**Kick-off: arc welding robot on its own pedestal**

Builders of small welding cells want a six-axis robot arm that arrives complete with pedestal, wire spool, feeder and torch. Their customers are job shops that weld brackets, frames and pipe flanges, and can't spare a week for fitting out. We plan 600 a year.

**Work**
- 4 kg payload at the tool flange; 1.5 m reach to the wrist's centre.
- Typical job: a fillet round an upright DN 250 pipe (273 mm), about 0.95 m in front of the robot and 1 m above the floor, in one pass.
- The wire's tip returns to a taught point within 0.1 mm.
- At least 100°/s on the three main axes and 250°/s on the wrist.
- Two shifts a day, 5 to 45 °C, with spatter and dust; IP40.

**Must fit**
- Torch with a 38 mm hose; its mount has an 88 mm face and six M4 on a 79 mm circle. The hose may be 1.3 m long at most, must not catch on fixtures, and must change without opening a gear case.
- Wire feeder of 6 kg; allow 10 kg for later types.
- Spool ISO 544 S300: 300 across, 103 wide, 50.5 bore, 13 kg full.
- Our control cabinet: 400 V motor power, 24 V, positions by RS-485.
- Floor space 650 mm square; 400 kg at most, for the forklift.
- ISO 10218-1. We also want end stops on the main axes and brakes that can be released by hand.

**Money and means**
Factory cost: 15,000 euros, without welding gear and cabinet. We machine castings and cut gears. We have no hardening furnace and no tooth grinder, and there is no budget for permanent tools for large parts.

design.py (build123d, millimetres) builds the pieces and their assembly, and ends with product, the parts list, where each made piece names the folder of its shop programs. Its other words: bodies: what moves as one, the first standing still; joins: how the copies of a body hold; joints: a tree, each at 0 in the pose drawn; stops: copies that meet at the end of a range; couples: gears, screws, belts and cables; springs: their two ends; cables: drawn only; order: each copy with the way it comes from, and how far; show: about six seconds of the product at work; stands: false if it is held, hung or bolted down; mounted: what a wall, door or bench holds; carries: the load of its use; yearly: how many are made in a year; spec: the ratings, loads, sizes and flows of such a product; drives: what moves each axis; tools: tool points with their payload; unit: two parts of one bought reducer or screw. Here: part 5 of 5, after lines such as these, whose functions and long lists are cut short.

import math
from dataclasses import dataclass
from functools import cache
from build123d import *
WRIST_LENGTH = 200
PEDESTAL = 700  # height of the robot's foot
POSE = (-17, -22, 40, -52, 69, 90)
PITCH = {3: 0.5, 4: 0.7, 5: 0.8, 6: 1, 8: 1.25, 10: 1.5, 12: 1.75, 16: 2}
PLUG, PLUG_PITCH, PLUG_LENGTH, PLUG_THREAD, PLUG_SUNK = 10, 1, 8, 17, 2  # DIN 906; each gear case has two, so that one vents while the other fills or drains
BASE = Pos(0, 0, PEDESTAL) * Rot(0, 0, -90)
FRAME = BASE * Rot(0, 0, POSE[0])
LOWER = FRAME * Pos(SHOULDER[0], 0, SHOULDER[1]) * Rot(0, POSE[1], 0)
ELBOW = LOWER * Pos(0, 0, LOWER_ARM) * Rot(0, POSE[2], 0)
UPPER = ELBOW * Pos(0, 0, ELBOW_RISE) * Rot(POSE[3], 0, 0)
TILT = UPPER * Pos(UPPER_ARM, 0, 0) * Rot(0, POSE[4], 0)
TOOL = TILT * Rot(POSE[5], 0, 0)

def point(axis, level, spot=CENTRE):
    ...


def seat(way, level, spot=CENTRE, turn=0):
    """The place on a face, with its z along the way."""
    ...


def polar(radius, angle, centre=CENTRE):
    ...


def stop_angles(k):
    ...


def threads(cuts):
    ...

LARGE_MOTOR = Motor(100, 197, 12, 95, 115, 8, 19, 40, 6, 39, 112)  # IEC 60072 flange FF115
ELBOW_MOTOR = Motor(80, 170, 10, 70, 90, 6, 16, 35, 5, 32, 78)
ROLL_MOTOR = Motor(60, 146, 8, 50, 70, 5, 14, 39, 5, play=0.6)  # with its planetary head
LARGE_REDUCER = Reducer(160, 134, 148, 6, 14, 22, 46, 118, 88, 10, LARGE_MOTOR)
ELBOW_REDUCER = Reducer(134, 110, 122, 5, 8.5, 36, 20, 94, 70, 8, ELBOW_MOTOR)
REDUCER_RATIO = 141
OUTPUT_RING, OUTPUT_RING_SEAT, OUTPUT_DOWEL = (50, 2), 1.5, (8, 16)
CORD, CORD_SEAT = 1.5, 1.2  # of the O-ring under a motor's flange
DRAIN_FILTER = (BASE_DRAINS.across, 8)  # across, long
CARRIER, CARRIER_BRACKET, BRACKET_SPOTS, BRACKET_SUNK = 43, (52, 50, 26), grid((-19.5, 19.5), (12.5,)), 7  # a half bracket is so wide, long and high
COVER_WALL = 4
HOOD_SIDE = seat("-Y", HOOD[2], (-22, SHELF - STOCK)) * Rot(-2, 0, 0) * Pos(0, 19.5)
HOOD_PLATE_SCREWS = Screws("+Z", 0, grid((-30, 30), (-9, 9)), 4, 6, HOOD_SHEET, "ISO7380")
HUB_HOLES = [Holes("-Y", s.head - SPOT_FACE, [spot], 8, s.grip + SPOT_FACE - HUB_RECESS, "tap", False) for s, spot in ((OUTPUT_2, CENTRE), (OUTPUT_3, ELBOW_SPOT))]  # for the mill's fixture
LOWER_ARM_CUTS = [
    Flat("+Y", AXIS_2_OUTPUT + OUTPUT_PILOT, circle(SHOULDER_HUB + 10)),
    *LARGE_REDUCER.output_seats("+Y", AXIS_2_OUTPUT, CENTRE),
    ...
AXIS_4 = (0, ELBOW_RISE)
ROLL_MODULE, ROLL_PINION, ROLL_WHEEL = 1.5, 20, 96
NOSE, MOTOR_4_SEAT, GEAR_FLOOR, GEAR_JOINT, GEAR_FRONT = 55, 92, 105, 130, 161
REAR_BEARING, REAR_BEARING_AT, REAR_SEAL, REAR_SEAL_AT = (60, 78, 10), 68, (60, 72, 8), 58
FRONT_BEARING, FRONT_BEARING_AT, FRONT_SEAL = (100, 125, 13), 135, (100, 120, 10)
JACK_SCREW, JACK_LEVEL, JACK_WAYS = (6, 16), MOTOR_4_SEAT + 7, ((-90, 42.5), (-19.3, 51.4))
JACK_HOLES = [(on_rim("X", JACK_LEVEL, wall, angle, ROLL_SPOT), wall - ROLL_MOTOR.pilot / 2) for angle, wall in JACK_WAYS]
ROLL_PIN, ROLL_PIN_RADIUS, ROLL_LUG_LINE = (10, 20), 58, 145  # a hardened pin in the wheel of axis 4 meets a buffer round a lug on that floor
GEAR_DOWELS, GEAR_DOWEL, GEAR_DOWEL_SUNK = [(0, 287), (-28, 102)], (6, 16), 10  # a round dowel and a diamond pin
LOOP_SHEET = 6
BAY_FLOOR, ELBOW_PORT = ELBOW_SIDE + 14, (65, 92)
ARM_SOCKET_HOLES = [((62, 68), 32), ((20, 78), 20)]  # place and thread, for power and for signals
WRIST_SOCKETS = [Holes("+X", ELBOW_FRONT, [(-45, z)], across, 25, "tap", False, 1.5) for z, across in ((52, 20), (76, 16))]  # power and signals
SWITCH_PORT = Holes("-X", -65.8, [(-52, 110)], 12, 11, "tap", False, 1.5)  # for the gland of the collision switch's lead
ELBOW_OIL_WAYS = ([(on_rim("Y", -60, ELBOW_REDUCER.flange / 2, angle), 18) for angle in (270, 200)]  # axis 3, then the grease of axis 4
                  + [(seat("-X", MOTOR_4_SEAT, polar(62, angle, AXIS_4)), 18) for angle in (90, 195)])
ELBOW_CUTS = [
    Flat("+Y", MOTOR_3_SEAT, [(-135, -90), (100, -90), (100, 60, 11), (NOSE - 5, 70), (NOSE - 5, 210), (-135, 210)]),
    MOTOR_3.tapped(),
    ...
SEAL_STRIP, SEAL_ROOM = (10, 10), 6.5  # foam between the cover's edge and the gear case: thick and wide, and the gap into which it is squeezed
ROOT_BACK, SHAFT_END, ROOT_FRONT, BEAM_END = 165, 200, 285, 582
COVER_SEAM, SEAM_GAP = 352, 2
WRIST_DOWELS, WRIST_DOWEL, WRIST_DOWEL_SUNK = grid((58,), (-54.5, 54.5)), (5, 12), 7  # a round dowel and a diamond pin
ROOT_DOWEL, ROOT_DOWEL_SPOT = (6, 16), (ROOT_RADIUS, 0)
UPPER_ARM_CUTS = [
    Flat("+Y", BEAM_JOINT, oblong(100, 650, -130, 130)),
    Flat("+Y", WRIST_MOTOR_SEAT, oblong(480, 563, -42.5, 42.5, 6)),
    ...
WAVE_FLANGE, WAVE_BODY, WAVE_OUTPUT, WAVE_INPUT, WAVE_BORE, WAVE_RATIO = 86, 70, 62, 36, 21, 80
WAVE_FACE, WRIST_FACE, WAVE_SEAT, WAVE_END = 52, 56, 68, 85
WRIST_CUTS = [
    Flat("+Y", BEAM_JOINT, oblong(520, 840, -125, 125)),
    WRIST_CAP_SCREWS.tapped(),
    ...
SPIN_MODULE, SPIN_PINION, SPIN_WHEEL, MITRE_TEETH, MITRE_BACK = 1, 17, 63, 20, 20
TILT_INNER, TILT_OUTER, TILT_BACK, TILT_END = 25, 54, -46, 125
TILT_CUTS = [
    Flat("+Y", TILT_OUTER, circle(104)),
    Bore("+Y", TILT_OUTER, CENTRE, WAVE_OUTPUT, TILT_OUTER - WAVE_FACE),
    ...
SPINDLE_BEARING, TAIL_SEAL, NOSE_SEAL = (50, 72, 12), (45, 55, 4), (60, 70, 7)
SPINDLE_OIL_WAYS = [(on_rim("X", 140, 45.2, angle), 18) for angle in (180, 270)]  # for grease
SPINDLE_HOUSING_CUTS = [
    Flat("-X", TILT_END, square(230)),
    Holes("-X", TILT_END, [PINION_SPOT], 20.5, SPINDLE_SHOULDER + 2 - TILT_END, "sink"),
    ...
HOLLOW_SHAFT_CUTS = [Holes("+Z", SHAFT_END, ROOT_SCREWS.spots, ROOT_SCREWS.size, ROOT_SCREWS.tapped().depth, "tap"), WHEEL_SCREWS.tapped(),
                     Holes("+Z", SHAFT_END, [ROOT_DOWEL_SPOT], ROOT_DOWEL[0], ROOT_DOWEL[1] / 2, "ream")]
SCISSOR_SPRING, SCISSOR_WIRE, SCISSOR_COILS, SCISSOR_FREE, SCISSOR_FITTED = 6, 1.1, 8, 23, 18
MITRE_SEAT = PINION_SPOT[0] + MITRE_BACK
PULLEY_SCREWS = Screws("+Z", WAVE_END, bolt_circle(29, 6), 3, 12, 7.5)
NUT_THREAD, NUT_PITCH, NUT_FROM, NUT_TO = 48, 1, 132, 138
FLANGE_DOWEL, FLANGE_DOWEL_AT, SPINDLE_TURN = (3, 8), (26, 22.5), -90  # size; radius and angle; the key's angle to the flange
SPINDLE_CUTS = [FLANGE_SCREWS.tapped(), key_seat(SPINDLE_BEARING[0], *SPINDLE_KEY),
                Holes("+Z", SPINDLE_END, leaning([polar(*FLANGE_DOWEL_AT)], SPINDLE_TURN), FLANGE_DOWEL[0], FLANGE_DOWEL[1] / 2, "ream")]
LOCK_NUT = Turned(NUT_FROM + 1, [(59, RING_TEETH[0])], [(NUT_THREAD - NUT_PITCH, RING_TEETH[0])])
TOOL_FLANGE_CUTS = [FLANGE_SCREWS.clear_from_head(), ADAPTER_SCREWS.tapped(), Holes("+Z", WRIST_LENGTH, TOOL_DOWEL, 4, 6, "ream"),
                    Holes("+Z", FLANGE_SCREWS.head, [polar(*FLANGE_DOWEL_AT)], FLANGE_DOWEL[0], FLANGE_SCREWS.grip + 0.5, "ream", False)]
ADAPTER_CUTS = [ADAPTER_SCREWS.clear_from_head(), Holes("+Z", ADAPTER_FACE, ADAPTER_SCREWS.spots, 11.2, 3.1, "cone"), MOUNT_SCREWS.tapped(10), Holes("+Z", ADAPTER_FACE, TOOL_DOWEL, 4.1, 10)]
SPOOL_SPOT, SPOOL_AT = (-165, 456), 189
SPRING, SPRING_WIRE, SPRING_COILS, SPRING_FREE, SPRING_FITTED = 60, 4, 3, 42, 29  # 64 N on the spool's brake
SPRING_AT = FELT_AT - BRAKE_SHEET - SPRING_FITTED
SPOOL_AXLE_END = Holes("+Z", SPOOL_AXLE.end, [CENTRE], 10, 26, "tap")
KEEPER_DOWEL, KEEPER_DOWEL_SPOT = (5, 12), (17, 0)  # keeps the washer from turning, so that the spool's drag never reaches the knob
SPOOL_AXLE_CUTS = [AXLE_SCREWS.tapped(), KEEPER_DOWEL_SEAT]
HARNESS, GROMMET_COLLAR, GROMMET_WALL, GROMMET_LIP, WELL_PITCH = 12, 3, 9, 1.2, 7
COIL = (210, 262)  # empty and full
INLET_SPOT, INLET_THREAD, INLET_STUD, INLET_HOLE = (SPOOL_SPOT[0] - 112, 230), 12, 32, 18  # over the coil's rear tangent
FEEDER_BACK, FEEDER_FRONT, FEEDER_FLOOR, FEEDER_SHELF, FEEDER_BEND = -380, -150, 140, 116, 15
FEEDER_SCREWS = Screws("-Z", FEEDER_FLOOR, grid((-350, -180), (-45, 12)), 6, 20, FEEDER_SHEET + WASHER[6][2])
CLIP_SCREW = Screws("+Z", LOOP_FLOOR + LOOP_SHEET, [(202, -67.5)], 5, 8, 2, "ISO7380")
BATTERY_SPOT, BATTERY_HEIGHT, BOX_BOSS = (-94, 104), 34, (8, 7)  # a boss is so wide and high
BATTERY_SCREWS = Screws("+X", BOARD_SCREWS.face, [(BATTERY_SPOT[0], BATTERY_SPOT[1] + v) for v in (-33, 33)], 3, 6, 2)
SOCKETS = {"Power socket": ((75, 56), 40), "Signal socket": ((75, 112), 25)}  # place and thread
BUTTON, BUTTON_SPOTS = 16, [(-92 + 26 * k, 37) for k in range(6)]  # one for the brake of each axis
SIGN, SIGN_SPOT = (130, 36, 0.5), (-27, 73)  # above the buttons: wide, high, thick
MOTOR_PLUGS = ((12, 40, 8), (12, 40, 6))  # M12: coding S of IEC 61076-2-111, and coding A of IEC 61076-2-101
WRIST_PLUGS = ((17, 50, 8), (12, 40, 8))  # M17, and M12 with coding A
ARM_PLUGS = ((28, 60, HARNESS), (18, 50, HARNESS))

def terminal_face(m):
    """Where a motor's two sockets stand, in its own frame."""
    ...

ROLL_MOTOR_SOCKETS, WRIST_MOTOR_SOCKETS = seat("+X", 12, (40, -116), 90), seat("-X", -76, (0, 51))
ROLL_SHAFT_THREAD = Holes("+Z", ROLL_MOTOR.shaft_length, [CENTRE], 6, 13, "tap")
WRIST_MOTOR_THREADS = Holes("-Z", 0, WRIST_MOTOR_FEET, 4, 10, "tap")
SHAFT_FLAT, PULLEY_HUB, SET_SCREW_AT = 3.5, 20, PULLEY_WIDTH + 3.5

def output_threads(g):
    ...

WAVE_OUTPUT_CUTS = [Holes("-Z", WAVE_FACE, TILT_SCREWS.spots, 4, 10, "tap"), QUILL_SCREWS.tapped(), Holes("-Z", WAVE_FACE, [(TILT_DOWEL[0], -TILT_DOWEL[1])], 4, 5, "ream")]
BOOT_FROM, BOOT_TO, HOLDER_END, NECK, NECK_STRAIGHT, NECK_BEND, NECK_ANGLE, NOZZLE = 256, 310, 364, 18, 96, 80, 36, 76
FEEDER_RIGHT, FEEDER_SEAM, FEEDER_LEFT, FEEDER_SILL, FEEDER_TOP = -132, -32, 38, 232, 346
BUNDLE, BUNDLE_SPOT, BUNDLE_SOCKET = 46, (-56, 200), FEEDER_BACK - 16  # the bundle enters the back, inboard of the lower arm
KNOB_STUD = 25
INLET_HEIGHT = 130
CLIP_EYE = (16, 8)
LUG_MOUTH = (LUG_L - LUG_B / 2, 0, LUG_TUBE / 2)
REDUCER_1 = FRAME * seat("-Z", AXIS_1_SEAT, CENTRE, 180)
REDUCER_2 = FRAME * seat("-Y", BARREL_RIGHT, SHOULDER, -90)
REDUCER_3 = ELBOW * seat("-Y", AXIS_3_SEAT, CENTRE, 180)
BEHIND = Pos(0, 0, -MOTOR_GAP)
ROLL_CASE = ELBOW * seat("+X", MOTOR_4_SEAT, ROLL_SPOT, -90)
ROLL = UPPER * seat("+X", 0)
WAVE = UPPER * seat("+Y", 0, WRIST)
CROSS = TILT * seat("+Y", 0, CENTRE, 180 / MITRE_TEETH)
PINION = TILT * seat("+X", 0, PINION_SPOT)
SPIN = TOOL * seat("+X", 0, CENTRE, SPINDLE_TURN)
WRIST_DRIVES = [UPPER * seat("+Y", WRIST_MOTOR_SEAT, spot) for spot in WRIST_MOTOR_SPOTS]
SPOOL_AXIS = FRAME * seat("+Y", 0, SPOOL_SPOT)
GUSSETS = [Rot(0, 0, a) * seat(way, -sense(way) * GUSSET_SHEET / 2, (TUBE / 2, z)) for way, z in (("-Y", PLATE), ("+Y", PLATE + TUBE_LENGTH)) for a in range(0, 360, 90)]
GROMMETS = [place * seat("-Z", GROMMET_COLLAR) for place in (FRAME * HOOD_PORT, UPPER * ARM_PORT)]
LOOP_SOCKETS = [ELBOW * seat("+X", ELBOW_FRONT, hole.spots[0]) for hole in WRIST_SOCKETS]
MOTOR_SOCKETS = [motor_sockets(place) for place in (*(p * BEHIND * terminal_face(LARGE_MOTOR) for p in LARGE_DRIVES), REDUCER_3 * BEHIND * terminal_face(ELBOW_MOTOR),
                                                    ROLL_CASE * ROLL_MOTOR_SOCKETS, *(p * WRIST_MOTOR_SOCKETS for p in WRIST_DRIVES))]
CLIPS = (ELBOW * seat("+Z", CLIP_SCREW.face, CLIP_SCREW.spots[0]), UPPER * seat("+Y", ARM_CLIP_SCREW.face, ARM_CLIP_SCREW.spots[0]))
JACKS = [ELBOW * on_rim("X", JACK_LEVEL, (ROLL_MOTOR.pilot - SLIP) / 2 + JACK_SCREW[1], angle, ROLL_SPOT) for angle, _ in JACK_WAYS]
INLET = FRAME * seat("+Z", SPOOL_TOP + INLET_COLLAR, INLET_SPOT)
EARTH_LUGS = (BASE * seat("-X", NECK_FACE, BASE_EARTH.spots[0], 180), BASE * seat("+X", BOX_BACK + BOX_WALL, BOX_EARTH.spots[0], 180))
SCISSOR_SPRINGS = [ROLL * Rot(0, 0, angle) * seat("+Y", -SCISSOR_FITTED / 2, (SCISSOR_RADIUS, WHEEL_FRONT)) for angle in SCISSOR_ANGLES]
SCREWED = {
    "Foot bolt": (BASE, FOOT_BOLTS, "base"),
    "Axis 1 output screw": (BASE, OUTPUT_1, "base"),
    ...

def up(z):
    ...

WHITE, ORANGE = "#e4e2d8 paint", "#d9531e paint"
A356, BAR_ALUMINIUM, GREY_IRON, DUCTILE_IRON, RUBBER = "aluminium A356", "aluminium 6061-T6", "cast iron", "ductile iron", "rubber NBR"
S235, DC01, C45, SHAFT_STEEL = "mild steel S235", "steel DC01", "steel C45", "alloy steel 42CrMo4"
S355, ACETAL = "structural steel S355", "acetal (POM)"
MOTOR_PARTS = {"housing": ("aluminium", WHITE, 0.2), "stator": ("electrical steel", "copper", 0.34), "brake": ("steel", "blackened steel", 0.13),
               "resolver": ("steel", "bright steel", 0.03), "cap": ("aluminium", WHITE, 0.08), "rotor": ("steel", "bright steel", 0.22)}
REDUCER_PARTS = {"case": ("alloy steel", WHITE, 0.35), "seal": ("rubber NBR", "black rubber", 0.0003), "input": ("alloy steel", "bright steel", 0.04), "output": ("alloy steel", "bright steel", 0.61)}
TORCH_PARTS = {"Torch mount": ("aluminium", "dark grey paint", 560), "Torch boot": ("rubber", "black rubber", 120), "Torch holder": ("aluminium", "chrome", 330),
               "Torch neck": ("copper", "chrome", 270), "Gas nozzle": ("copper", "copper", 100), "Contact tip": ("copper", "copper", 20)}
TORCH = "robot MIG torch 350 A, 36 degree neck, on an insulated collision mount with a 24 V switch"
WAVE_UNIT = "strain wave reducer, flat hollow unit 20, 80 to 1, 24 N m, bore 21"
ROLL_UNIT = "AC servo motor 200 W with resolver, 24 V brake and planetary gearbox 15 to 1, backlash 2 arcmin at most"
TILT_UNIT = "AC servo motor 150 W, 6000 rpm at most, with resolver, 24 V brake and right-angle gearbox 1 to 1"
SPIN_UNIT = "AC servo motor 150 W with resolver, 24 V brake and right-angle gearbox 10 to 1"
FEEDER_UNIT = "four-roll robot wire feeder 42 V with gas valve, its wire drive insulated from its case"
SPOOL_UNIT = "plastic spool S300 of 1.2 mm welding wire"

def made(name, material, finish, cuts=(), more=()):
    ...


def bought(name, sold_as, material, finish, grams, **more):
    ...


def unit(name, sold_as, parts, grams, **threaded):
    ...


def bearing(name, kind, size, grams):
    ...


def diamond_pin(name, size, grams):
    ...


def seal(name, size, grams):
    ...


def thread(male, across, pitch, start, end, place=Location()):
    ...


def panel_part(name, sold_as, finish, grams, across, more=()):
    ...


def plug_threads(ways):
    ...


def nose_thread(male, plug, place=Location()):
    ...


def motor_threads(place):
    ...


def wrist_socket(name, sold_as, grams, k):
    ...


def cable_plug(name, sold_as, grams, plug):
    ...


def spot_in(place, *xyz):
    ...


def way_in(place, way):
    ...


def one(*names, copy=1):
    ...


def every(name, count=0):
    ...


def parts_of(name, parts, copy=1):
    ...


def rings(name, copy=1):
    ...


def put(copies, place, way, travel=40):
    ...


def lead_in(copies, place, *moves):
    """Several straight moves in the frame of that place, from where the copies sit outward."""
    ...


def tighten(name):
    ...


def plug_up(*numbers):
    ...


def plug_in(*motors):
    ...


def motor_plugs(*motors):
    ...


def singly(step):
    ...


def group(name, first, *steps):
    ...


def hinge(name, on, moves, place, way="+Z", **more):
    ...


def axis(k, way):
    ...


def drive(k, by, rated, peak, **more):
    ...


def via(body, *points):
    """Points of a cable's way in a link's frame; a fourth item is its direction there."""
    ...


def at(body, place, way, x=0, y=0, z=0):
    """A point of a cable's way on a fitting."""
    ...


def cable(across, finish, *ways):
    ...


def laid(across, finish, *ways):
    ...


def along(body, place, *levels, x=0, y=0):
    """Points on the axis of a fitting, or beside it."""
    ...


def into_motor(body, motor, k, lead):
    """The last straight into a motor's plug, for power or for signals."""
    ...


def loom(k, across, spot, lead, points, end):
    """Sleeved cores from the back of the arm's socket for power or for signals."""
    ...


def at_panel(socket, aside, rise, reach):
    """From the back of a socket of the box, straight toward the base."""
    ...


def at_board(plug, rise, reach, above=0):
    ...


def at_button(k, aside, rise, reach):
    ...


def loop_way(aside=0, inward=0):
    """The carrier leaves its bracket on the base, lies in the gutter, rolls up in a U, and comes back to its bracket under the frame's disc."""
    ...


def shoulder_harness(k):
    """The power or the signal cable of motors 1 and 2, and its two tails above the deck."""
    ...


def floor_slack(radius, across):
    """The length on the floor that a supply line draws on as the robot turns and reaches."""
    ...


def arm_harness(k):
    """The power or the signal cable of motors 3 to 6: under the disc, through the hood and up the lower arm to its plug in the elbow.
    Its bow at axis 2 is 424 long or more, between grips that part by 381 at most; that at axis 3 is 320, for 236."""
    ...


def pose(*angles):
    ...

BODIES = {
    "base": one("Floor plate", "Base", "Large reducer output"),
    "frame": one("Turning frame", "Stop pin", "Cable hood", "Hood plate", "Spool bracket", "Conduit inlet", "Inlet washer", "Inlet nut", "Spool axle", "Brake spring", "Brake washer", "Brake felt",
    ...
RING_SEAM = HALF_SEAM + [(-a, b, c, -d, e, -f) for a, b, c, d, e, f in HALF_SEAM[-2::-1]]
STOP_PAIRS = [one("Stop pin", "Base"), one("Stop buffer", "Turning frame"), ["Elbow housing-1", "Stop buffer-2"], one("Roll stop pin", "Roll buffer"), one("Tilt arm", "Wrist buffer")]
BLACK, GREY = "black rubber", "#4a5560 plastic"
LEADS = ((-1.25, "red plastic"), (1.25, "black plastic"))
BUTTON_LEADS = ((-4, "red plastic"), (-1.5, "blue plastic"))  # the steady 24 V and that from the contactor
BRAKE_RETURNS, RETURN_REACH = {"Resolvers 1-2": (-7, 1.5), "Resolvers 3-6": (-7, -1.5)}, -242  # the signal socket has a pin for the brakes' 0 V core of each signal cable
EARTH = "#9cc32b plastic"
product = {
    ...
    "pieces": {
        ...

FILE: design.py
        **made("Cable hood", A356, WHITE, more=[thread(False, 4, PITCH[4], 0, -COVER_WALL, HOOD_SIDE * Pos(*spot)) for spot in HOOD_PLATE_SCREWS.spots]),
        **made("Hood plate", DC01, WHITE),
        **made("Inlet bush", ACETAL, "white plastic"),
        **made("Spool keeper", S235, "zinc steel"),
        **made("Spool bracket", S355, "zinc steel"),
        **made("Spool axle", BAR_ALUMINIUM, "aluminium", [SPOOL_AXLE_END, *SPOOL_AXLE_CUTS]),
        **made("Brake spring", "spring steel", "bright steel"),
        **made("Brake washer", S235, "zinc steel"),
        **made("Brake felt", "felt", "grey felt"),
        **made("Lower arm", DUCTILE_IRON, WHITE, HUB_HOLES + LOWER_ARM_CUTS),
        **made("Damper", RUBBER, BLACK),
        **made("Stop buffer", RUBBER, "#e4e2d8 rubber"),
        **made("Wrist buffer", RUBBER, BLACK),
        **made("Roll buffer", RUBBER, BLACK),
        **made("Eye plug", RUBBER, BLACK),
        **made("Grommet", RUBBER, BLACK),
        **made("Hood grommet", RUBBER, "#d2d0c6 plastic"),
        **made("Well grommet", RUBBER, BLACK),
        **made("Elbow housing", A356, WHITE, [*ELBOW_CUTS, SWITCH_PORT, *WRIST_SOCKETS],
               plug_threads(ELBOW_OIL_WAYS) + [thread(False, JACK_SCREW[0], PITCH[JACK_SCREW[0]], 0, -length, place) for place, length in JACK_HOLES]),
        **made("Plug bracket", DC01, "zinc steel"),
        **made("Elbow cover", A356, WHITE),
        **made("Gear cover", A356, WHITE),
        **made("Hollow shaft", SHAFT_STEEL, "bright steel", HOLLOW_SHAFT_CUTS),
        **made("Roll wheel", SHAFT_STEEL, "bright steel"),
        **made("Scissor wheel", SHAFT_STEEL, "bright steel"),
        **made("Scissor spring", "spring steel", "bright steel"),
        **made("Roll pinion", SHAFT_STEEL, "bright steel"),
        **made("Loop bracket", S355, WHITE, [CLIP_SCREW.tapped(LOOP_SHEET)]),
        **made("Feeder bracket", S355, "black paint"),
        **made("Upper arm", A356, WHITE, UPPER_ARM_CUTS),
        **made("Arm cover", A356, WHITE),
        **made("Belt cover", A356, WHITE),
        **made("Wrist housing", A356, WHITE, WRIST_CUTS),
        **made("Tilt pulley", BAR_ALUMINIUM, "aluminium"),
        **made("Spin pulley", BAR_ALUMINIUM, "aluminium"),
        **made("Quill", C45, "bright steel"),
        **made("Cross shaft", SHAFT_STEEL, "bright steel"),
        **made("Pulley spacer", C45, "bright steel"),
        **made("Tilt arm", A356, WHITE, TILT_CUTS),
        **made("Tilt lid", DC01, WHITE),
        **made("Pinion shaft", SHAFT_STEEL, "bright steel"),
        **made("Ring gear", SHAFT_STEEL, "bright steel"),
        **made("Spindle housing", A356, WHITE, SPINDLE_HOUSING_CUTS, plug_threads(SPINDLE_OIL_WAYS)),
        **made("Spindle", SHAFT_STEEL, "bright steel", SPINDLE_CUTS, [thread(True, NUT_THREAD, NUT_PITCH, NUT_FROM, NUT_TO)]),
        **made("Lock nut", C45, "bright steel", more=[thread(False, NUT_THREAD, NUT_PITCH, LOCK_NUT.start, LOCK_NUT.end)]),
        **made("Hose bush", ACETAL, "black plastic"),
        **made("Bearing retainer", C45, "blackened steel"),
        **made("Tool flange", C45, "nickel", TOOL_FLANGE_CUTS),
        **made("Torch adapter", BAR_ALUMINIUM, "black anodised aluminium", ADAPTER_CUTS),
        **unit("Large motor", "AC servo motor 1.5 kW, 4.8 N m, with resolver, 24 V brake and an oil seal on its shaft", MOTOR_PARTS, 7000, cap=motor_threads(terminal_face(LARGE_MOTOR))),
        **unit("Elbow motor", "AC servo motor 750 W, 2.4 N m, with resolver, 24 V brake and an oil seal on its shaft", MOTOR_PARTS, 3700, cap=motor_threads(terminal_face(ELBOW_MOTOR))),
        **unit("Large reducer", "cycloidal reducer 160, 141 to 1, 500 N m, with main bearings", REDUCER_PARTS, 6800, output=output_threads(LARGE_REDUCER).threads()),
        **unit("Elbow reducer", "cycloidal reducer 134, 141 to 1, 250 N m, with main bearings", REDUCER_PARTS, 3900, output=output_threads(ELBOW_REDUCER).threads()),
        **bought("Roll motor", ROLL_UNIT, "aluminium", "black paint", 1900, threads=motor_threads(ROLL_MOTOR_SOCKETS)),
        **bought("Roll motor shaft", ROLL_UNIT, "steel", "bright steel", 100, threads=threads([ROLL_SHAFT_THREAD])),
        **bought("Tilt motor", TILT_UNIT, "aluminium", "black paint", 1000, threads=threads([WRIST_MOTOR_THREADS]) + motor_threads(WRIST_MOTOR_SOCKETS)),
        **bought("Tilt motor shaft", TILT_UNIT, "steel", "bright steel", 25),
        **bought("Spin motor", SPIN_UNIT, "aluminium", "black paint", 1100, threads=threads([WRIST_MOTOR_THREADS]) + motor_threads(WRIST_MOTOR_SOCKETS)),
        **bought("Spin motor shaft", SPIN_UNIT, "steel", "bright steel", 25),
        **bought("Wrist reducer case", WAVE_UNIT, "alloy steel", "grey steel", 600),
        **bought("Wrist reducer output", WAVE_UNIT, "bearing steel", "bright steel", 230, threads=threads(WAVE_OUTPUT_CUTS)),
        **bought("Wrist reducer input", WAVE_UNIT, "alloy steel", "bright steel", 70, threads=threads([PULLEY_SCREWS.tapped()])),
        **bought("Motor pulley", "timing pulley HTD 3M, 40 teeth, 9 mm belt, bore 8", "aluminium", "aluminium", 39, threads=[thread(False, 4, PITCH[4], 4, PULLEY_HUB / 2, seat("+X", 0, (0, SET_SCREW_AT)))]),
        **bought("Timing belt", "timing belt round-tooth 3 mm, 9 wide, endless, 495 long, 165 teeth", "rubber", BLACK, 10, flexible=True),
        **bought("Mitre gear", "mitre gear, module 1, 20 teeth, bore 8, cross-drilled, case-hardened, ground teeth, matched pair", "hardened steel", "blackened steel", 14),
        **bearing("Rear bearing", "thin section bearing", REAR_BEARING, 105),
        **bearing("Front bearing", "thin section bearing, clearance C4,", FRONT_BEARING, 310),  # both its rings sit tight, which takes up the larger clearance
        **bearing("Spindle bearing", "angular contact ball bearing 71910,", SPINDLE_BEARING, 130),
        "Small bearing outer ring": {"bought": "BEARING 688"},
        "Small bearing inner ring": {"bought": "BEARING 688"},
        "Pinion bearing outer ring": {"bought": "BEARING 6901"},
        "Pinion bearing inner ring": {"bought": "BEARING 6901"},
        **seal("Rear seal", REAR_SEAL, 18),
        **seal("Front seal", FRONT_SEAL, 76),
        **seal("Tail seal", TAIL_SEAL, 4),
        **seal("Nose seal", NOSE_SEAL, 5),
        **bought("Sealing cap", "push-in sealing cap DIN 443, 16", "steel", "zinc steel", 2.5),
        **bought("Spindle key", "parallel key DIN 6885 A 3 x 3 x 8", "steel", "bright steel", 0.5),
        **bought("Pulley key", "parallel key DIN 6885 A 2 x 2 x 10", "steel", "bright steel", 0.3),
        **bought("Pinion washer", "thick washer DIN 6340 M6", "steel", "zinc steel", 4.6),
        **bought("Damper washer", "large washer ISO 7093 M6", "steel", "zinc steel", 2.8),
        **bought("Damper sleeve", "steel spacer sleeve 6.4 x 10 x 5", "steel", "zinc steel", 1.8),
        **bought("Buffer washer", "large washer ISO 7093 M8", "steel", "zinc steel", 6.2),
        **bought("Shim", "laminated shim, cut to size by its maker, 1.2 thick in leaves of 0.025", "steel", "bright steel", 2.5),
        **bought("Quill shim", "laminated shim with four holes, cut to size by its maker, 0.8 thick in leaves of 0.025", "steel", "bright steel", 2.4),
        **bought("Pinion shim", "laminated shim, cut to size by its maker, 0.4 thick in leaves of 0.025", "steel", "bright steel", 0.1),
        **bought("Circlip", "shaft circlip DIN 471 8 x 0.8, groove 7.6 x 0.9", "spring steel", "blackened steel", 0.2, flexible=True),
        **bought("Mitre pin", "slotted spring pin ISO 8752 2.5 x 12, heavy duty, 4.38 kN", "spring steel", "blackened steel", 0.3, flexible=True),
        **bought("Oil plug", "taper screw plug DIN906 M10x1, steel, hexagon socket 5", "steel", "blackened steel", 3.9, threads=[thread(True, PLUG, PLUG_PITCH, 0, -PLUG_LENGTH)]),
        **bought("Earth lug", "bare ring terminal 4 mm2, M5", "copper, tinned", "tin", 1.5),
        **bought("Drain filter", "sintered bronze filter plug {} x {}, pores 0.2, made to size".format(*DRAIN_FILTER), "bronze", "copper", 1.5),
        **bought("Release sign", "self-adhesive aluminium sign {} x {} x {}: prop the arm first, axes 2 and 3 drop when released; without power, plug in the battery pack".format(*SIGN), "aluminium", "#f2c21a paint", 5),
        **bought("Cable clamp", "twin cable clamp DIN 3015-3, 2 x 12", "PA6", "#e4e2d8 plastic", 38),
        **bought("Cable clip", "P-clip 12, nylon", "PA6", "black plastic", 2),
        **bought("Carrier bracket", "half of a split end bracket for a jointed cable carrier of 43, with strain relief", "PA6", "black plastic", 45),
        **bought("Cover seal", "self-adhesive closed-cell EPDM foam strip {} x {}, cut to length".format(*SEAL_STRIP), "foam", BLACK, 5),
        **bought("Wave spring", "wave spring washer 68 x 60.5 x 1, six waves, free height 2.6, 880 N at 2", "spring steel", "blackened steel", 6, flexible=True),
        **cable_plug("Arm power plug", "M28, 12 poles and earth, 630 V 8 A", 95, ARM_PLUGS[0]),
        **cable_plug("Arm plug", "M18, 26 poles, 30 V 2 A", 45, ARM_PLUGS[1]),
        **cable_plug("Wrist power plug", "M17, 6 poles and earth, 630 V 14 A", 50, WRIST_PLUGS[0]),
        **cable_plug("Wrist plug", "M12, coding A, 17 poles, 30 V 1.5 A", 18, WRIST_PLUGS[1]),
        **cable_plug("Motor power plug", "M12, coding S, 3 poles and earth, 630 V 12 A", 20, MOTOR_PLUGS[0]),
        **cable_plug("Motor plug", "M12, coding A, 8 poles, 30 V 2 A", 18, MOTOR_PLUGS[1]),
        **wrist_socket("Wrist power socket", "keyed circular panel socket M17 on a thread M20, 6 poles and earth, 630 V 14 A", 35, 0),
        **wrist_socket("Wrist socket", "keyed circular panel socket M12 on a thread M16, coding A, 17 poles, 30 V 1.5 A", 20, 1),
        **bought("Battery", "primary lithium battery pack 7.2 V 2.4 Ah in a plastic case, with fuse and plug", "plastic", "blue plastic", 46),
        **panel_part("Power socket", "keyed circular panel socket M40, 18 poles and earth, 630 V 20 A", "nickel", 150, SOCKETS["Power socket"][1]),
        **panel_part("Signal socket", "keyed circular panel socket M23, 12 poles, 60 V 5 A", "nickel", 60, SOCKETS["Signal socket"][1]),
        **panel_part("Arm power socket", "keyed circular panel socket M32, 12 poles and earth, 630 V 8 A", "nickel", 90, ARM_SOCKET_HOLES[0][1], nose_thread(True, ARM_PLUGS[0])),
        **panel_part("Arm socket", "keyed circular panel socket M20, 26 poles, 30 V 2 A", "nickel", 45, ARM_SOCKET_HOLES[1][1], nose_thread(True, ARM_PLUGS[1])),
        **panel_part("Brake button", "panel push button 16 mm with a guard ring, changeover, 24 V 5 A", "black plastic", 14, BUTTON),
        **{name: bought(name, TORCH, *part)[name] for name, part in TORCH_PARTS.items()},
        **bought("Wire feeder", FEEDER_UNIT, "aluminium", "#2f3a42 paint", 5700, threads=threads([FEEDER_SCREWS.tapped()])),
        **bought("Feeder lid", FEEDER_UNIT, "PC", "#d0303e plastic", 300),
        **bought("Spool", SPOOL_UNIT, "PS", "black plastic", 750),
        **bought("Wire coil", SPOOL_UNIT, "steel", "blackened steel", 12000),
        **bought("Spool knob", "fluted knob with a stud M10 x 25", "PA6", "black plastic", 40, threads=[thread(True, 10, PITCH[10], 0, -KNOB_STUD)]),
        **bought("Conduit inlet", "wire conduit inlet M12", "brass", "black paint", 160, threads=[thread(True, INLET_THREAD, PITCH[INLET_THREAD], 0, -INLET_STUD)]),
        "Foot washer": {"bought": "ISO7089 M16"},
        "Root washer": {"bought": "ISO7089 M8"},
        "Wrist washer": {"bought": "ISO7089 M5"},
        "Spindle housing washer": {"bought": "ISO7089 M5"},
        "Feeder washer": {"bought": "ISO7089 M6"},
        "Inlet nut": {"bought": "ISO4032 M12"},
        "Inlet washer": {"bought": "ISO7089 M12"},
        "Earth nut": {"bought": "ISO4032 M5"},
        "Gland": {"bought": "GLAND M12"},
        **{f"{name} motor O-ring": {"bought": f"ORING {m.o_ring}x{CORD}"} for name, m in (("Large", LARGE_MOTOR), ("Elbow", ELBOW_MOTOR), ("Roll", ROLL_MOTOR))},

        "Hub plug": {"bought": "ISO4026 M8x10"},
        "Deck plug": {"bought": "ISO4026 M8x10"},
        "Set screw": {"bought": "ISO4026 M4x6"},
        "Gear cover dowel": {"bought": "ISO2338 6x16"},
        "Wrist dowel": {"bought": "ISO2338 5x12"},
        "Small dowel": {"bought": "ISO2338 4x10"},
        **{name: {"bought": "ISO2338 {}x{}".format(*size)} for name, size in
           {"Root dowel": ROOT_DOWEL, "Flange dowel": FLANGE_DOWEL, "Keeper dowel": KEEPER_DOWEL}.items()},
        **diamond_pin("Output dowel", OUTPUT_DOWEL, 5.1),
        **diamond_pin("Gear cover pin", GEAR_DOWEL, 3),
        **diamond_pin("Wrist pin", WRIST_DOWEL, 1.5),
        **bought("Roll stop pin", "hardened dowel pin ISO 8734 {} x {}".format(*ROLL_PIN), "hardened steel", "ground steel", 12),
        "Jack screw": {"bought": "ISO4026 M{}x{}".format(*JACK_SCREW)},
        "Output O-ring": {"bought": "ORING {}x{}".format(*OUTPUT_RING)},
        # Screws in the drives are of class 10.9 or better, and their washers of 300 HV. All screws and nuts, the lock nut too, are set in threadlocker, and the plugs in sealant.
        **{name: {"bought": f"{joint.standard} M{joint.size}x{joint.length}", "finish": "zinc steel"} for name, (_, joint, _) in SCREWED.items()},
    },
    "bodies": {body: copies + [c for name, (_, _, on) in SCREWED.items() if on == body for c in every(name)] for body, copies in BODIES.items()},
    "joins": [
        # The pedestal's seams are MAG fillet welds.
        *[[copy, "Pedestal tube-1", "weld"] for copy in one("Floor plate", "Top plate") + every("Gusset", 8)],
        *[[copy, "Floor plate-1", "weld"] for copy in every("Gusset", 4)],
        *[[copy, "Top plate-1", "weld"] for copy in every("Gusset", 8)[4:] + every("Spacer", 4)],
        # The outer ring that bears the spin belt's pull is set in retaining compound; those of axis 4 are shrunk into warmed seats; the others slide in H7 seats, against shoulders.
        ["Small bearing outer ring-2", "Quill-1", "glue"],
        [*one("Cover seal", "Elbow housing"), "glue"],
        [*one("Release sign", "Connector box"), "glue"],
        *[[copy, "Base-1", "glue"] for copy in every("Drain filter", 4)],
        # Retaining compound carries the spin pulley's reversing torque, at 2.7 MPa, and leaves its key no play.
        [*one("Spin pulley", "Cross shaft"), "glue"],
        # Bought seals and dowels bring their own oversize.
        *[[copy, host + "-1", "press"] for host, copies in {
            "Base": one("Output dowel"),
            "Turning frame": one("Stop pin") + every("Well grommet", 2),
            "Cable hood": one("Hood grommet"),
            "Spool axle": one("Keeper dowel"),
            "Lower arm": every("Eye plug", 2) + every("Stop buffer", 2) + every("Output dowel", 3)[1:],
            "Damper": one("Damper sleeve"),
            "Elbow housing": one("Rear seal", "Rear bearing outer ring", "Roll buffer", "Gear cover dowel", "Gear cover pin") + ["Well grommet-3"],
            "Gear cover": one("Front seal", "Front bearing outer ring"),
            "Hollow shaft": one("Roll wheel", "Front bearing inner ring", "Root dowel"),
            "Roll wheel": one("Roll stop pin"),
            "Upper arm": one("Wrist dowel", "Wrist pin", "Grommet"),
            "Wrist housing": one("Wrist buffer"),
            "Spindle": one("Flange dowel"),
            "Cross shaft": one("Mitre pin") + every("Small bearing inner ring", 2),
            "Pinion shaft": ["Mitre pin-2", "Pinion bearing inner ring-1"],
            "Tilt arm": one("Sealing cap") + every("Small dowel", 2),
            "Spindle housing": one("Tail seal"),
            "Bearing retainer": one("Nose seal"),
            "Tool flange": ["Small dowel-3"],
        }.items() for copy in copies],
    ],
    "joints": [
        # The controller keeps the ranges. Axes 1 to 5 meet a stop just beyond each end, those of axes 2 to 5 with a rubber buffer; axis 6 turns more than once and has none.
        axis(1, "+Z"), axis(2, "+Y"), axis(3, "+Y"), axis(4, "+X"), axis(5, "+Y"), axis(6, "+X"),
        hinge("motor 1", "frame", "motor 1", REDUCER_1 * BEHIND),
        hinge("motor 2", "frame", "motor 2", REDUCER_2 * BEHIND),
        hinge("motor 3", "elbow", "motor 3", REDUCER_3 * BEHIND),
        hinge("motor 4", "elbow", "motor 4", ROLL_CASE),
        hinge("motor 5", "upper arm", "motor 5", WRIST_DRIVES[0]),
        hinge("motor 6", "upper arm", "motor 6", WRIST_DRIVES[1]),
        hinge("wave generator", "upper arm", "wave generator", WAVE * up(WAVE_SEAT)),
        hinge("cross shaft", "tilt", "cross shaft", CROSS * up(MITRE_SEAT)),
        hinge("pinion shaft", "tilt", "pinion shaft", PINION * up(TILT_END)),
        hinge("spool", "frame", "spool", SPOOL_AXIS * up(SPOOL_AT), holds_by=one("Brake felt", "Spool")),
    ],
    "stops": [{"joint": f"axis {k}", "at": angle - POSE[k - 1], "between": pair} for k, pair in enumerate(STOP_PAIRS, 1) for angle in stop_angles(k)],
    "couples": [
        {"follows": "motor 1", "drive": "axis 1", "ratio": REDUCER_RATIO, "between": one("Large reducer input", "Large reducer output"), "unit": True},
        {"follows": "motor 2", "drive": "axis 2", "ratio": -REDUCER_RATIO, "between": one("Large reducer input", "Large reducer output", copy=2), "unit": True},
        {"follows": "motor 3", "drive": "axis 3", "ratio": REDUCER_RATIO, "between": one("Elbow reducer input", "Elbow reducer output"), "unit": True},
        {"follows": "motor 4", "drive": "axis 4", "ratio": -ROLL_WHEEL / ROLL_PINION, "between": one("Roll pinion", "Roll wheel")},
        {"follows": "wave generator", "drive": "axis 5", "ratio": -WAVE_RATIO, "between": one("Wrist reducer input", "Wrist reducer output"), "unit": True},
        {"follows": "motor 5", "drive": "wave generator", "between": one("Motor pulley", "Tilt pulley"), "belt": "Timing belt-1"},
        {"follows": "pinion shaft", "drive": "axis 6", "ratio": -SPIN_WHEEL / SPIN_PINION, "between": one("Pinion shaft", "Ring gear")},
        {"follows": "cross shaft", "drive": "pinion shaft", "ratio": -1, "between": every("Mitre gear", 2)},
        {"follows": "motor 6", "drive": "cross shaft", "between": ["Motor pulley-2", "Spin pulley-1"], "belt": "Timing belt-2"},  # motor 6 also turns 11/10 of each turn of axis 5
    ],
    "springs": [{"copy": "Brake spring-1", "from": ["frame", spot_in(SPOOL_AXIS, 0, 0, SPRING_AT)], "to": ["frame", spot_in(SPOOL_AXIS, 0, 0, SPRING_AT + SPRING_FITTED)]},
                *[{"copy": copy, "from": ["upper arm", spot_in(p, 0, 0, 0)], "to": ["upper arm", spot_in(p, 0, 0, SCISSOR_FITTED)]} for copy, p in zip(every("Scissor spring", 4), SCISSOR_SPRINGS)]],
    # The reducers set the ratings of axes 1, 2, 3 and 5, the motor and its gearhead that of axis 4, the belt and the mitre gears that of axis 6.
    "drives": [
        drive(1, one("Large motor stator", "Large motor rotor"), 500, 1250),
        drive(2, one("Large motor stator", "Large motor rotor", copy=2), 500, 1250),
        drive(3, one("Elbow motor stator", "Elbow motor rotor"), 250, 625),
        drive(4, one("Roll motor", "Roll motor shaft"), 39, 70),
        drive(5, one("Tilt motor", "Tilt motor shaft"), 24, 51),
        drive(6, one("Spin motor", "Spin motor shaft"), 5, 12, **{"with": "axis 5"}),
    ],
    "tools": [{"on": "Tool flange-1", "at": spot_in(TOOL, WRIST_LENGTH, 0, 0), "payload_kg": 4}],
    "carries": [{"on": one("Tool flange"), "newtons": 40}, {"on": one("Feeder bracket"), "newtons": 100}],
    # Rails, all from the controller's cabinet:
    #   three phases of 400 V for each motor, from its own drive, and earth, at the power socket; peak 12 A for motors 1 and 2, 6 A for 3, 2 A for 4 to 6; cores of 1.5, 0.75 and 0.34 mm2
    #   24 V, 2.6 A for the six brakes, from the brake contactor, at the signal socket; each brake has a core of its own, which its button, while held, switches over to a steady 24 V
    #   their 0 V, at two more pins of the signal socket: brakes 1 and 2 share one return core, brakes 3 to 6 another, and neither touches the board or a screen
    #   when the cabinet is dead, the plug of a 24 V battery pack takes its place at the signal socket, and feeds only the buttons' steady 24 V and these two pins
    #   24 V, 0.1 A for the measurement board and the collision switch, at the signal socket; the board makes 3.3 V, and without the 24 V the battery of 7.2 V feeds it, whose voltage it reports
    # The board excites the six resolvers, samples sine and cosine of each together, and sends them to the cabinet by RS-485; on the battery it pulses them and counts their turns.
    # Power cables and their plugs hold only phases and earth; brakes, resolvers and the collision switch have signal cables and plugs of their own, and each motor has one socket of either kind.
    # One pair of cables forks to motors 1 and 2. The other plugs into two sockets in the elbow, whose looms run to motors 3 and 4 and to the two sockets of the wrist's cables, which share a sleeve.
    # The stop buttons are on the cabinet and the pendant: they open the drive contactors and the brake contactor, so that the springs close all brakes.
    # The welding supply's bundle brings current, gas and the feeder's 42 V, 4 A; the collision switch's lead runs in the torch hose to the feeder, and on through the signal cable to an optocoupler on the board.
    # Base and box have earth screws of their own; each motor's earth core also earths the link on whose bare seat it sits.
    # The welding wire is live: the plastic spool, the inlet's bushes, the conduit's jacket, the feeder's drive block and the torch mount keep it off the earthed arm.
    "cables": [
        arm_harness(0), arm_harness(1), *shoulder_harness(0), *shoulder_harness(1),
        cable(CARRIER, "black plastic", loop_way()),
        loom(0, 6, (0, -7), 23, [(20, 94, 47), (20, 10, 46), (-59, 9, 56)], into_motor("elbow", 3, 0, 20)),  # motor 3
        loom(1, 4, (-3, -3), 16, [(0, 89, 54), (0, -2, 54), (-59, -2, 54)], into_motor("elbow", 3, 1, 32)),
        loom(0, 5, (5, 4), 33, [(-43, 135, 37)], into_motor("elbow", 4, 0, 53)),  # motor 4
        loom(1, 4, (-3, 3), 37, [(5, 120, 50)], into_motor("elbow", 4, 1, 9)),
        loom(0, 6, (-5, 4), 34, [(31, 106, 42), (28, 8, 46)], along("elbow", LOOP_SOCKETS[0], -41, -12)),  # motors 5 and 6
        loom(1, 5, (3, -3), 23, [(10, 100, 41), (13, 7, 57), (57, -45, 70)], along("elbow", LOOP_SOCKETS[1], -31, -12)),
        loom(1, 4, (3, 3), 37, [(1, 98, 58), (0, 11, 97), (-16, *SWITCH_PORT.spots[0])], via("elbow", (-104, *SWITCH_PORT.spots[0]), (-132, -52, 160), (FEEDER_FRONT, -52, 160))),  # collision switch
        *[laid(6, BLACK, along("elbow", socket, plug[1] - 2, plug[1] + 9), *[at("elbow", CLIPS[0], "+X", x, CLIP_EYE[0], CLIP_EYE[1] + rise) for x in (-19, -7)])
          for socket, plug, rise in zip(LOOP_SOCKETS, WRIST_PLUGS, (-3, 3))],  # the wrist's cables, from their plugs into their sleeve
        cable(HARNESS, BLACK, *[at("elbow", CLIPS[0], "+X", x, *CLIP_EYE) for x in (-9, 8)], via("elbow", (326, -50, 75), (360, 23, 62), (297, 53, 30)),
              via("upper arm", (229, 106, -109)), *[at("upper arm", GROMMETS[1], "+Z", z=z) for z in (0, 11)], *[at("upper arm", CLIPS[1], "+X", x, *CLIP_EYE) for x in (-20, 9)]),
        *[laid(5, BLACK, at("upper arm", CLIPS[1], "+X", 7, CLIP_EYE[0] - 2.5 * side, CLIP_EYE[1] + 5 * k - 2.5), via("upper arm", (COVER_SEAM + 4, 73, 10 * side + 4 - 8 * k)), into_motor("upper arm", motor, k, 32))
          for motor, side in ((5, 1), (6, -1)) for k in range(2)],  # and out of it, to motors 5 and 6
        laid(5, GREY, at_panel("Signal socket", 0, 4, -232), via("base", (-232, 36, 140)), at_board("Controller", 0, -232)[::-1]),  # signal socket to board
        *[laid(2, colour, via("base", *[(BATTERY_SCREWS.face + BATTERY_HEIGHT + x, BATTERY_SPOT[0], 84 + z) for x in (0, 8)]), at_board("Battery", z, -218)[::-1]) for z, colour in LEADS],  # battery
        *[laid(2, colour, at_panel("Signal socket", rise, -3, -238 - rise), at_button(5, 2, rise, -238 - rise)[::-1]) for rise, colour in BUTTON_LEADS],  # 24 V to the brake buttons
        *[laid(2, colour, at_button(k, 2, rise, -240), at_button(k + 1, -2, rise, -240)[::-1]) for k in range(5) for rise, colour in BUTTON_LEADS],  # and from one to the next
        *[laid(2, "black plastic", at_button(k, 0, 3, -222 - 2.2 * k), at_board(("Resolvers 1-2", "Resolvers 3-6")[k > 1], -8, -222 - 2.2 * k, 6)[::-1]) for k in range(6)],  # each brake's core leaves its cable behind the board's plug
        *[laid(2, "white plastic", at_board(plug, 0, RETURN_REACH, 6), at_panel("Signal socket", *pin, RETURN_REACH)[::-1]) for plug, pin in BRAKE_RETURNS.items()],  # and so do their two return cores
        laid(3, EARTH, at_panel("Power socket", 6, 10, -220), via("base", (-220, 70, 136), (-220, -76, 126)), *[at("base", EARTH_LUGS[0] * Pos(x, 0), "-X", *LUG_MOUTH) for x in (20, 0)]),
        laid(3, EARTH, at_panel("Power socket", 10, 9, -242), via("base", (-242, 102, 136), (-242, 56, 144)), *[at("base", EARTH_LUGS[1] * Pos(x, 0), "-X", *LUG_MOUTH) for x in (18, 0)]),
        cable(38, BLACK, via("elbow", (FEEDER_FRONT + 40, *AXIS_4, "+X"), (NOSE, *AXIS_4, "+X")), via("upper arm", (ROOT_FRONT + 20, 0, 0, "+X"), (600, 0, 54), (688, 0, 22)),  # torch hose; its bow is 547 long, for 531 with the wrist straight
              via("tilt", (TILT_END - 12, 0, 0, "+X")), via("flange", (BOOT_FROM - 12, 0, 0, "+X"))),
        cable(13, BLACK, at("frame", INLET, "+Z", z=INLET_HEIGHT), via("frame", (-400, 146, 862), (-905, -15, 885), (-1080, -100, 1110)),  # wire conduit, long enough for the arm to reach down to the pedestal
              via("elbow", (-775, -50, 105), (FEEDER_BACK - 24, *AXIS_4, "+X"))),
        cable(1.2, "bright steel", via("frame", tuple(point("Y", INLET_SPOT[1], polar(COIL[1] / 2, 172, SPOOL_SPOT)))), at("frame", INLET, "+Z", z=8 - INLET_STUD)),  # welding wire
        cable(BUNDLE, BLACK, floor_slack(215, BUNDLE), via("base", (-345, -80, 24 - PEDESTAL), (-330, -194, -498), (-330, -177, -60)), via("frame", (-380, -186, 415), (-640, -90, 900)),  # welding bundle
              via("elbow", (-545, -58, 60), (BUNDLE_SOCKET, *BUNDLE_SPOT, "+X"))),
        cable(8, "#2f8fe0 plastic", floor_slack(165, 8), via("base", (-420, -120, 5 - PEDESTAL), (-330, -301, -631), (-330, -364, -500), (-310, -235, -160)), via("frame", (-285, -206, 430), (-330, -165, 880)),  # gas hose
              via("elbow", (-200, -180, 100), (-190, FEEDER_RIGHT, 170, (0, 1, 0.7)))),
        cable(8, "#3fb56a plastic", floor_slack(182, 8), via("base", (-378, -80, 5 - PEDESTAL), (-362, -192, -498), (-362, -168, -60), (-368, -98, 180)), via("frame", (-334, -182, 420), (-345, -170, 880)),
              via("elbow", (-200, -196, 100), (-190, FEEDER_RIGHT, 184, (0, 1, 0.6)))),
        cable(5, BLACK, via("elbow", (-168, -116, FEEDER_FLOOR - 26, "-Z"), (-200, -46, -122), (-200, 16, -170), (-200, 57, -113), (-200, 66, 100), (-200, FEEDER_LEFT, 170, "-Y"))),
        cable(13, "#3d6fb0 plastic", via("elbow", (-200, 51, -128), (-200, 61, -98))),
    ],
    "order": [
        {"put": one("Floor plate")},
        put("Pedestal tube", BASE, "+Z"),
        put(every("Gusset", 4), BASE, "+Z"),
        put("Top plate", BASE, "+Z"),
        *[put([f"Gusset-{k + 1}"], GUSSETS[k], "+X", 80) for k in range(4, 8)],
        put(every("Spacer", 4), BASE, "+Z"),
        put(every("Guide sleeve", 2), BASE, "+Z"),
        group("foot", "Base", *singly(put(every("Carrier bracket", 2), BASE, "+Z", 180)), tighten("Anchor screw"), put("Carrier slide", BASE, "+Z", 80), tighten("Slide screw"),
              put("Earth lug", BASE, "-X"), tighten("Base earth screw"),
              put(one("Output O-ring", "Output dowel"), BASE, "+Z", 90), *plug_up(10, 11), put(every("Drain filter", 4), BASE, "-Z")),
        group("shoulder", "Turning frame",
              put("Stop pin", FRAME, "-Z"), put(every("Well grommet", 2), FRAME, "+Z", 50), put(every("Deck plug", 3), FRAME, "+Z"),
              *singly(put(["Carrier bracket-4", "Carrier bracket-3", "Cable clamp-3"], FRAME, "-Z")), tighten("Long hanger screw"), tighten("Short hanger screw"),
              put("Large motor O-ring", FRAME, "+Z"), put(["Large motor O-ring-2"], FRAME, "+Y"),
              put(parts_of("Large reducer", REDUCER_PARTS), FRAME, "-Z", 90), tighten("Axis 1 case screw"),
              put(parts_of("Large reducer", REDUCER_PARTS, 2), FRAME, "-Y", 120), tighten("Axis 2 case screw"),
              put(parts_of("Large motor", MOTOR_PARTS), FRAME, "+Z", 400), tighten("Motor 1 screw"),
              put(parts_of("Large motor", MOTOR_PARTS, 2), FRAME, "+Y", 120), tighten("Motor 2 screw"),
              *plug_up(1, 2, 3), *plug_in(1), *[lead_in([copy], socket, (0, 0, 16), (140, 0, 0)) for copy, socket in zip(motor_plugs(2), MOTOR_SOCKETS[1])],
              put(["@foot"], BASE, "-Z", 90), tighten("Axis 1 output screw")),
        put(["@shoulder"], BASE, "+Z"), *singly(put(every("Foot washer", 4), BASE, "+Z")), *singly(tighten("Foot bolt")),
        group("box", "Connector box",
              tighten("Box earth screw"), put(["Earth lug-2"], BASE, "+X", 70), put("Earth nut", BASE, "+X", 70),
              *[step for name in SOCKETS for step in (put(name, BASE, "-X"), put(name + " nut", BASE, "+X", 70))],
              put(every("Brake button", 6), BASE, "-X"), *singly(put(every("Brake button nut", 6), BASE, "+X", 70)),
              put("Measurement board", BASE, "+X", 70), tighten("Board screw"),
              put("Battery", BASE, "+X", 70), tighten("Battery screw"),
              put("Release sign", BASE, "-X")),
        put(["@box"], BASE, "-X"), tighten("Box screw"),
        put("Cable hood", FRAME, "+Z"), tighten("Hood screw"), put("Hood grommet", GROMMETS[0], "-Z", 14),
        put("Hood plate", FRAME * HOOD_SIDE, "+Z"), tighten("Hood plate screw"),
        group("lower arm", "Lower arm", put(every("Output O-ring", 3)[1:] + every("Output dowel", 3)[1:], LOWER, "+Y"),
              put(every("Stop buffer", 2), LOWER, "+Y"), put(every("Buffer washer", 2), LOWER, "+Y"), tighten("Axis 2 buffer screw"), tighten("Axis 3 buffer screw")),
        put(["@lower arm"], LOWER, "-Y"), tighten("Axis 2 output screw"), put(every("Hub plug", 2), LOWER, "-Y"), put(every("Eye plug", 2), LOWER, "+Y", 15),
        put("Damper", LOWER, "+X"), put("Damper sleeve", LOWER, "+X"), put("Damper washer", LOWER, "+X"), tighten("Damper screw"),
        put(every("Cable clamp", 2), LOWER, "-Y"), tighten("Clamp screw"),
        group("roll wheel", "Roll wheel", put("Roll stop pin", ROLL, "-Z")),
        group("gear cover", "Gear cover", put(rings("Front bearing"), ROLL, "-Z")),  # the cover lies on its front face, and the ram bears on the outer ring
        group("roll shaft", "Hollow shaft",
              put("Scissor wheel", ROLL, "-Z", 90), put(every("Scissor spring", 4), ROLL, "-Z"), put(["@roll wheel"], ROLL, "-Z", 90), tighten("Wheel screw"), put("Root dowel", ROLL, "+Z"),
              put(["@gear cover"], ROLL, "+Z", 80),  # the shaft stands on its rear end, and a sleeve through the empty seal seat bears on the inner ring
              *singly(put(one("Wave spring", "Shim"), ROLL, "-Z"))),
        group("roll drive", one("Roll motor", "Roll motor shaft"), put("Roll pinion", ELBOW, "+X"), put("Pinion washer", ELBOW, "+X"), tighten("Pinion screw")),
        group("sockets", "Plug bracket", put(one("Arm power socket", "Arm socket"), ELBOW, "-Y"), *singly(put(one("Arm power socket nut", "Arm socket nut"), ELBOW, "+Y"))),
        group("elbow", "Elbow housing",
              put(one("Gear cover dowel", "Gear cover pin"), ELBOW, "+X"), put(one("Wrist power socket", "Wrist socket"), ELBOW, "+X"), put(["@sockets"], ELBOW, "+Y", 150), tighten("Plug bracket screw"),
              put("Gland", ELBOW, "-X"), put("Elbow motor O-ring", ELBOW, "+Y"), put("Roll motor O-ring", ELBOW, "-X"),
              put("Rear seal", ELBOW, "+X", 80), put(rings("Rear bearing"), ELBOW, "+X", 70), put("Roll buffer", ELBOW, "+X"), put(["@roll shaft"], ELBOW, "+X", 90),
              tighten("Gear cover screw"),  # the gears run in grease; the cover's film of flange sealant isn't drawn
              put("Front seal", ELBOW, "+X", 60),
              put(["@roll drive"], ELBOW, "-X", 50), *[put([f"Jack screw-{k + 1}"], JACKS[k], "+Z", 30) for k in range(2)],
              tighten("Motor 4 screw"), *plug_in(4),  # the jack screws set the mesh by a dial on the shaft; then the scissor wheel's pin is drawn
              put(parts_of("Elbow reducer", REDUCER_PARTS), ELBOW, "-Y", 90), tighten("Axis 3 case screw"),
              put(parts_of("Elbow motor", MOTOR_PARTS), ELBOW, "+Y", 60), tighten("Motor 3 screw"),
              *plug_up(4, 5, 6, 7), *plug_in(3),
              put(one("Wrist power plug", "Wrist plug"), ELBOW, "+X", 20),
              put("Loop bracket", ELBOW, "+X"), tighten("Loop bracket screw"),
              put("Cable clip", ELBOW, "+Z", 20), tighten("Clip screw"),
              put("Feeder bracket", ELBOW, "-Y"), tighten("Feeder bracket screw")),
        put(["@elbow"], ELBOW, "+Y"), tighten("Axis 3 output screw"),
        *[lead_in(name, ELBOW, (0, -16, 0), (0, -42, ELBOW_PORT[1] - z), (ELBOW_PORT[0] - x, 0, 0), (0, -130, 0)) for name, ((x, z), _) in zip(("Arm power plug", "Arm plug"), ARM_SOCKET_HOLES)],

        put(["Well grommet-3"], ELBOW, "-Y", 20), put("Cover seal", ELBOW, "+Y", 150),
        put("Elbow cover", ELBOW, "+Y", 190), tighten("Elbow cover screw"),
        put("Upper arm", UPPER, "+X"), put(every("Root washer", 7), UPPER, "+X"), tighten("Root screw"), put("Grommet", GROMMETS[1], "-Z", 16), put(["Cable clip-2"], UPPER, "+Y"), tighten("Arm clip screw"),
        put(one("Tilt motor", "Tilt motor shaft"), UPPER, "+Y", 50), put(one("Spin motor", "Spin motor shaft"), UPPER, "+Y", 50), tighten("Wrist motor screw"),
        put(every("Motor pulley", 2), UPPER, "+Y"), put(every("Set screw", 2), UPPER, "+X", 10), *plug_in(5, 6),
        put(one("Wrist dowel", "Wrist pin"), UPPER, "+X"),
        put("Wrist housing", UPPER, "+X"), put(every("Wrist washer", 4), UPPER, "+X"), tighten("Wrist screw"), put("Wrist buffer", UPPER, "-Y"),
        put(parts_of("Wrist reducer", ("case", "input", "output")), UPPER, "-Y"), tighten("Axis 5 case screw"),
        group("cross shaft", "Cross shaft", put("Mitre gear", CROSS, "-Z"), put("Mitre pin", CROSS, "+X"), put(rings("Small bearing"), CROSS, "+Z", 60)),
        group("quill", "Quill", put(["@cross shaft"], CROSS, "-Z", 70), put(rings("Small bearing", 2), CROSS, "+Z")),
        put("Quill shim", TILT, "-Y"), put(["@quill"], TILT, "-Y", 70), tighten("Quill screw"),
        group("spindle", "Spindle",
              put(rings("Spindle bearing"), TILT, "-X", 60), put(rings("Spindle bearing", 2), TILT, "-X", 50),
              put("Spindle key", SPIN, "+X"), put("Ring gear", TILT, "-X"), put("Lock nut", TILT, "-X"), put("Hose bush", TILT, "+X", 70), put("Flange dowel", TILT, "+X")),
        group("tool flange", "Tool flange", put(["Small dowel-3"], TILT, "+X")),
        group("tilt", "Tilt arm",
              put(rings("Small bearing", 3), TILT, "-X", 80), put(rings("Pinion bearing"), TILT, "+X"),
              put("Pinion shim", TILT, "+X"), put("Pinion shaft", TILT, "+X", 130),
              lead_in(["Mitre gear-2"], TILT, (-14, 0, 0), (0, -40, 0)),
              put(["Mitre pin-2"], TILT, "-Y"), put("Sealing cap", TILT, "-X"),
              put("Small dowel", TILT, "+X"), put(["Small dowel-2"], TILT, "+Y"),
              put("Spindle housing", TILT, "+X"), put(every("Spindle housing washer", 4), TILT, "+X"), tighten("Spindle housing screw"), *plug_up(8, 9),  # its screws are eased again to set the mesh, once the spindle is in
              put("Tail seal", TILT, "+X", 60), put(["@spindle"], TILT, "+X", 60),
              put("Bearing retainer", TILT, "+X"), tighten("Retainer screw"), put("Nose seal", TILT, "+X"),  # over a fitting cone
              put(["@tool flange"], TILT, "+X"), tighten("Flange screw")),
        put(["@tilt"], TILT, "-Y"), tighten("Tilt screw"),
        put("Tilt lid", TILT, "-Y"), tighten("Lid screw"),
        put("Tilt pulley", UPPER, "+Y"), tighten("Pulley screw"),
        put("Timing belt", UPPER, "+Y"),  # laid on slack, then tightened by sliding its motor back in the slots
        put("Pulley spacer", UPPER, "+Y"), put("Pulley key", CROSS, "+X", 10), put("Spin pulley", UPPER, "+Y"), put("Circlip", UPPER, "+Y"),
        put(["Timing belt-2"], UPPER, "+Y"),
        put("Arm cover", UPPER, "+Y"), tighten("Arm cover screw"),
        put("Belt cover", UPPER, "+Y"), tighten("Belt cover screw"), tighten("Wrist cap screw"),
        put("Torch adapter", TOOL, "+X"), tighten("Adapter screw"),
        put(one(*TORCH_PARTS), TOOL, "+X"), *singly(tighten("Mount screw")),
        put(one("Wire feeder", "Feeder lid"), ELBOW, "+Z"), put(every("Feeder washer", 4), ELBOW, "-Z"), tighten("Feeder screw"),
        group("spool holder", "Spool bracket", put("Spool axle", FRAME, "+Y"), tighten("Axle screw"), put("Keeper dowel", FRAME, "+Y"),
              put("Inlet bush", FRAME, "+Z"), put(["Inlet bush-2"], FRAME, "-Z"), put("Conduit inlet", FRAME, "+Z"), *singly(put(one("Inlet washer", "Inlet nut"), FRAME, "-Z", 20))),
        put(["@spool holder"], FRAME, "+Y", 10), tighten("Spool bracket screw"),
        *singly(put(one("Brake spring", "Brake washer", "Brake felt"), FRAME, "+Y", 145)), put(one("Spool", "Wire coil"), FRAME, "+Y", 115), *singly(put(one("Spool keeper", "Spool knob"), FRAME, "+Y")),
    ],
    "show": [
        {"move": pose(*RING_SEAM[0]), "seconds": 1.2},
        *[{"move": pose(*angles), "seconds": 0.22, "steady": True} for angles in RING_SEAM[1:]],
        {"move": pose(*POSE), "seconds": 1.2},
    ],
    "stands": False,
    "mounted": one("Floor plate"),
    # the rims under the frame's skirt and the filters in the base's drains keep out a 1 mm wire
    "spec": {"grams": (170 + 147 + 26) * 1000, "ip": 40,
             "loads": [{"on": "Conduit inlet-1", "newtons": 200, "way": way_in(FRAME, "+Y")}, {"on": "Wire feeder-1", "newtons": 200, "way": way_in(ELBOW, "+Y")},
                       {"on": "Cable clip-1", "newtons": 200, "way": way_in(ELBOW, "-Z")}]},
}
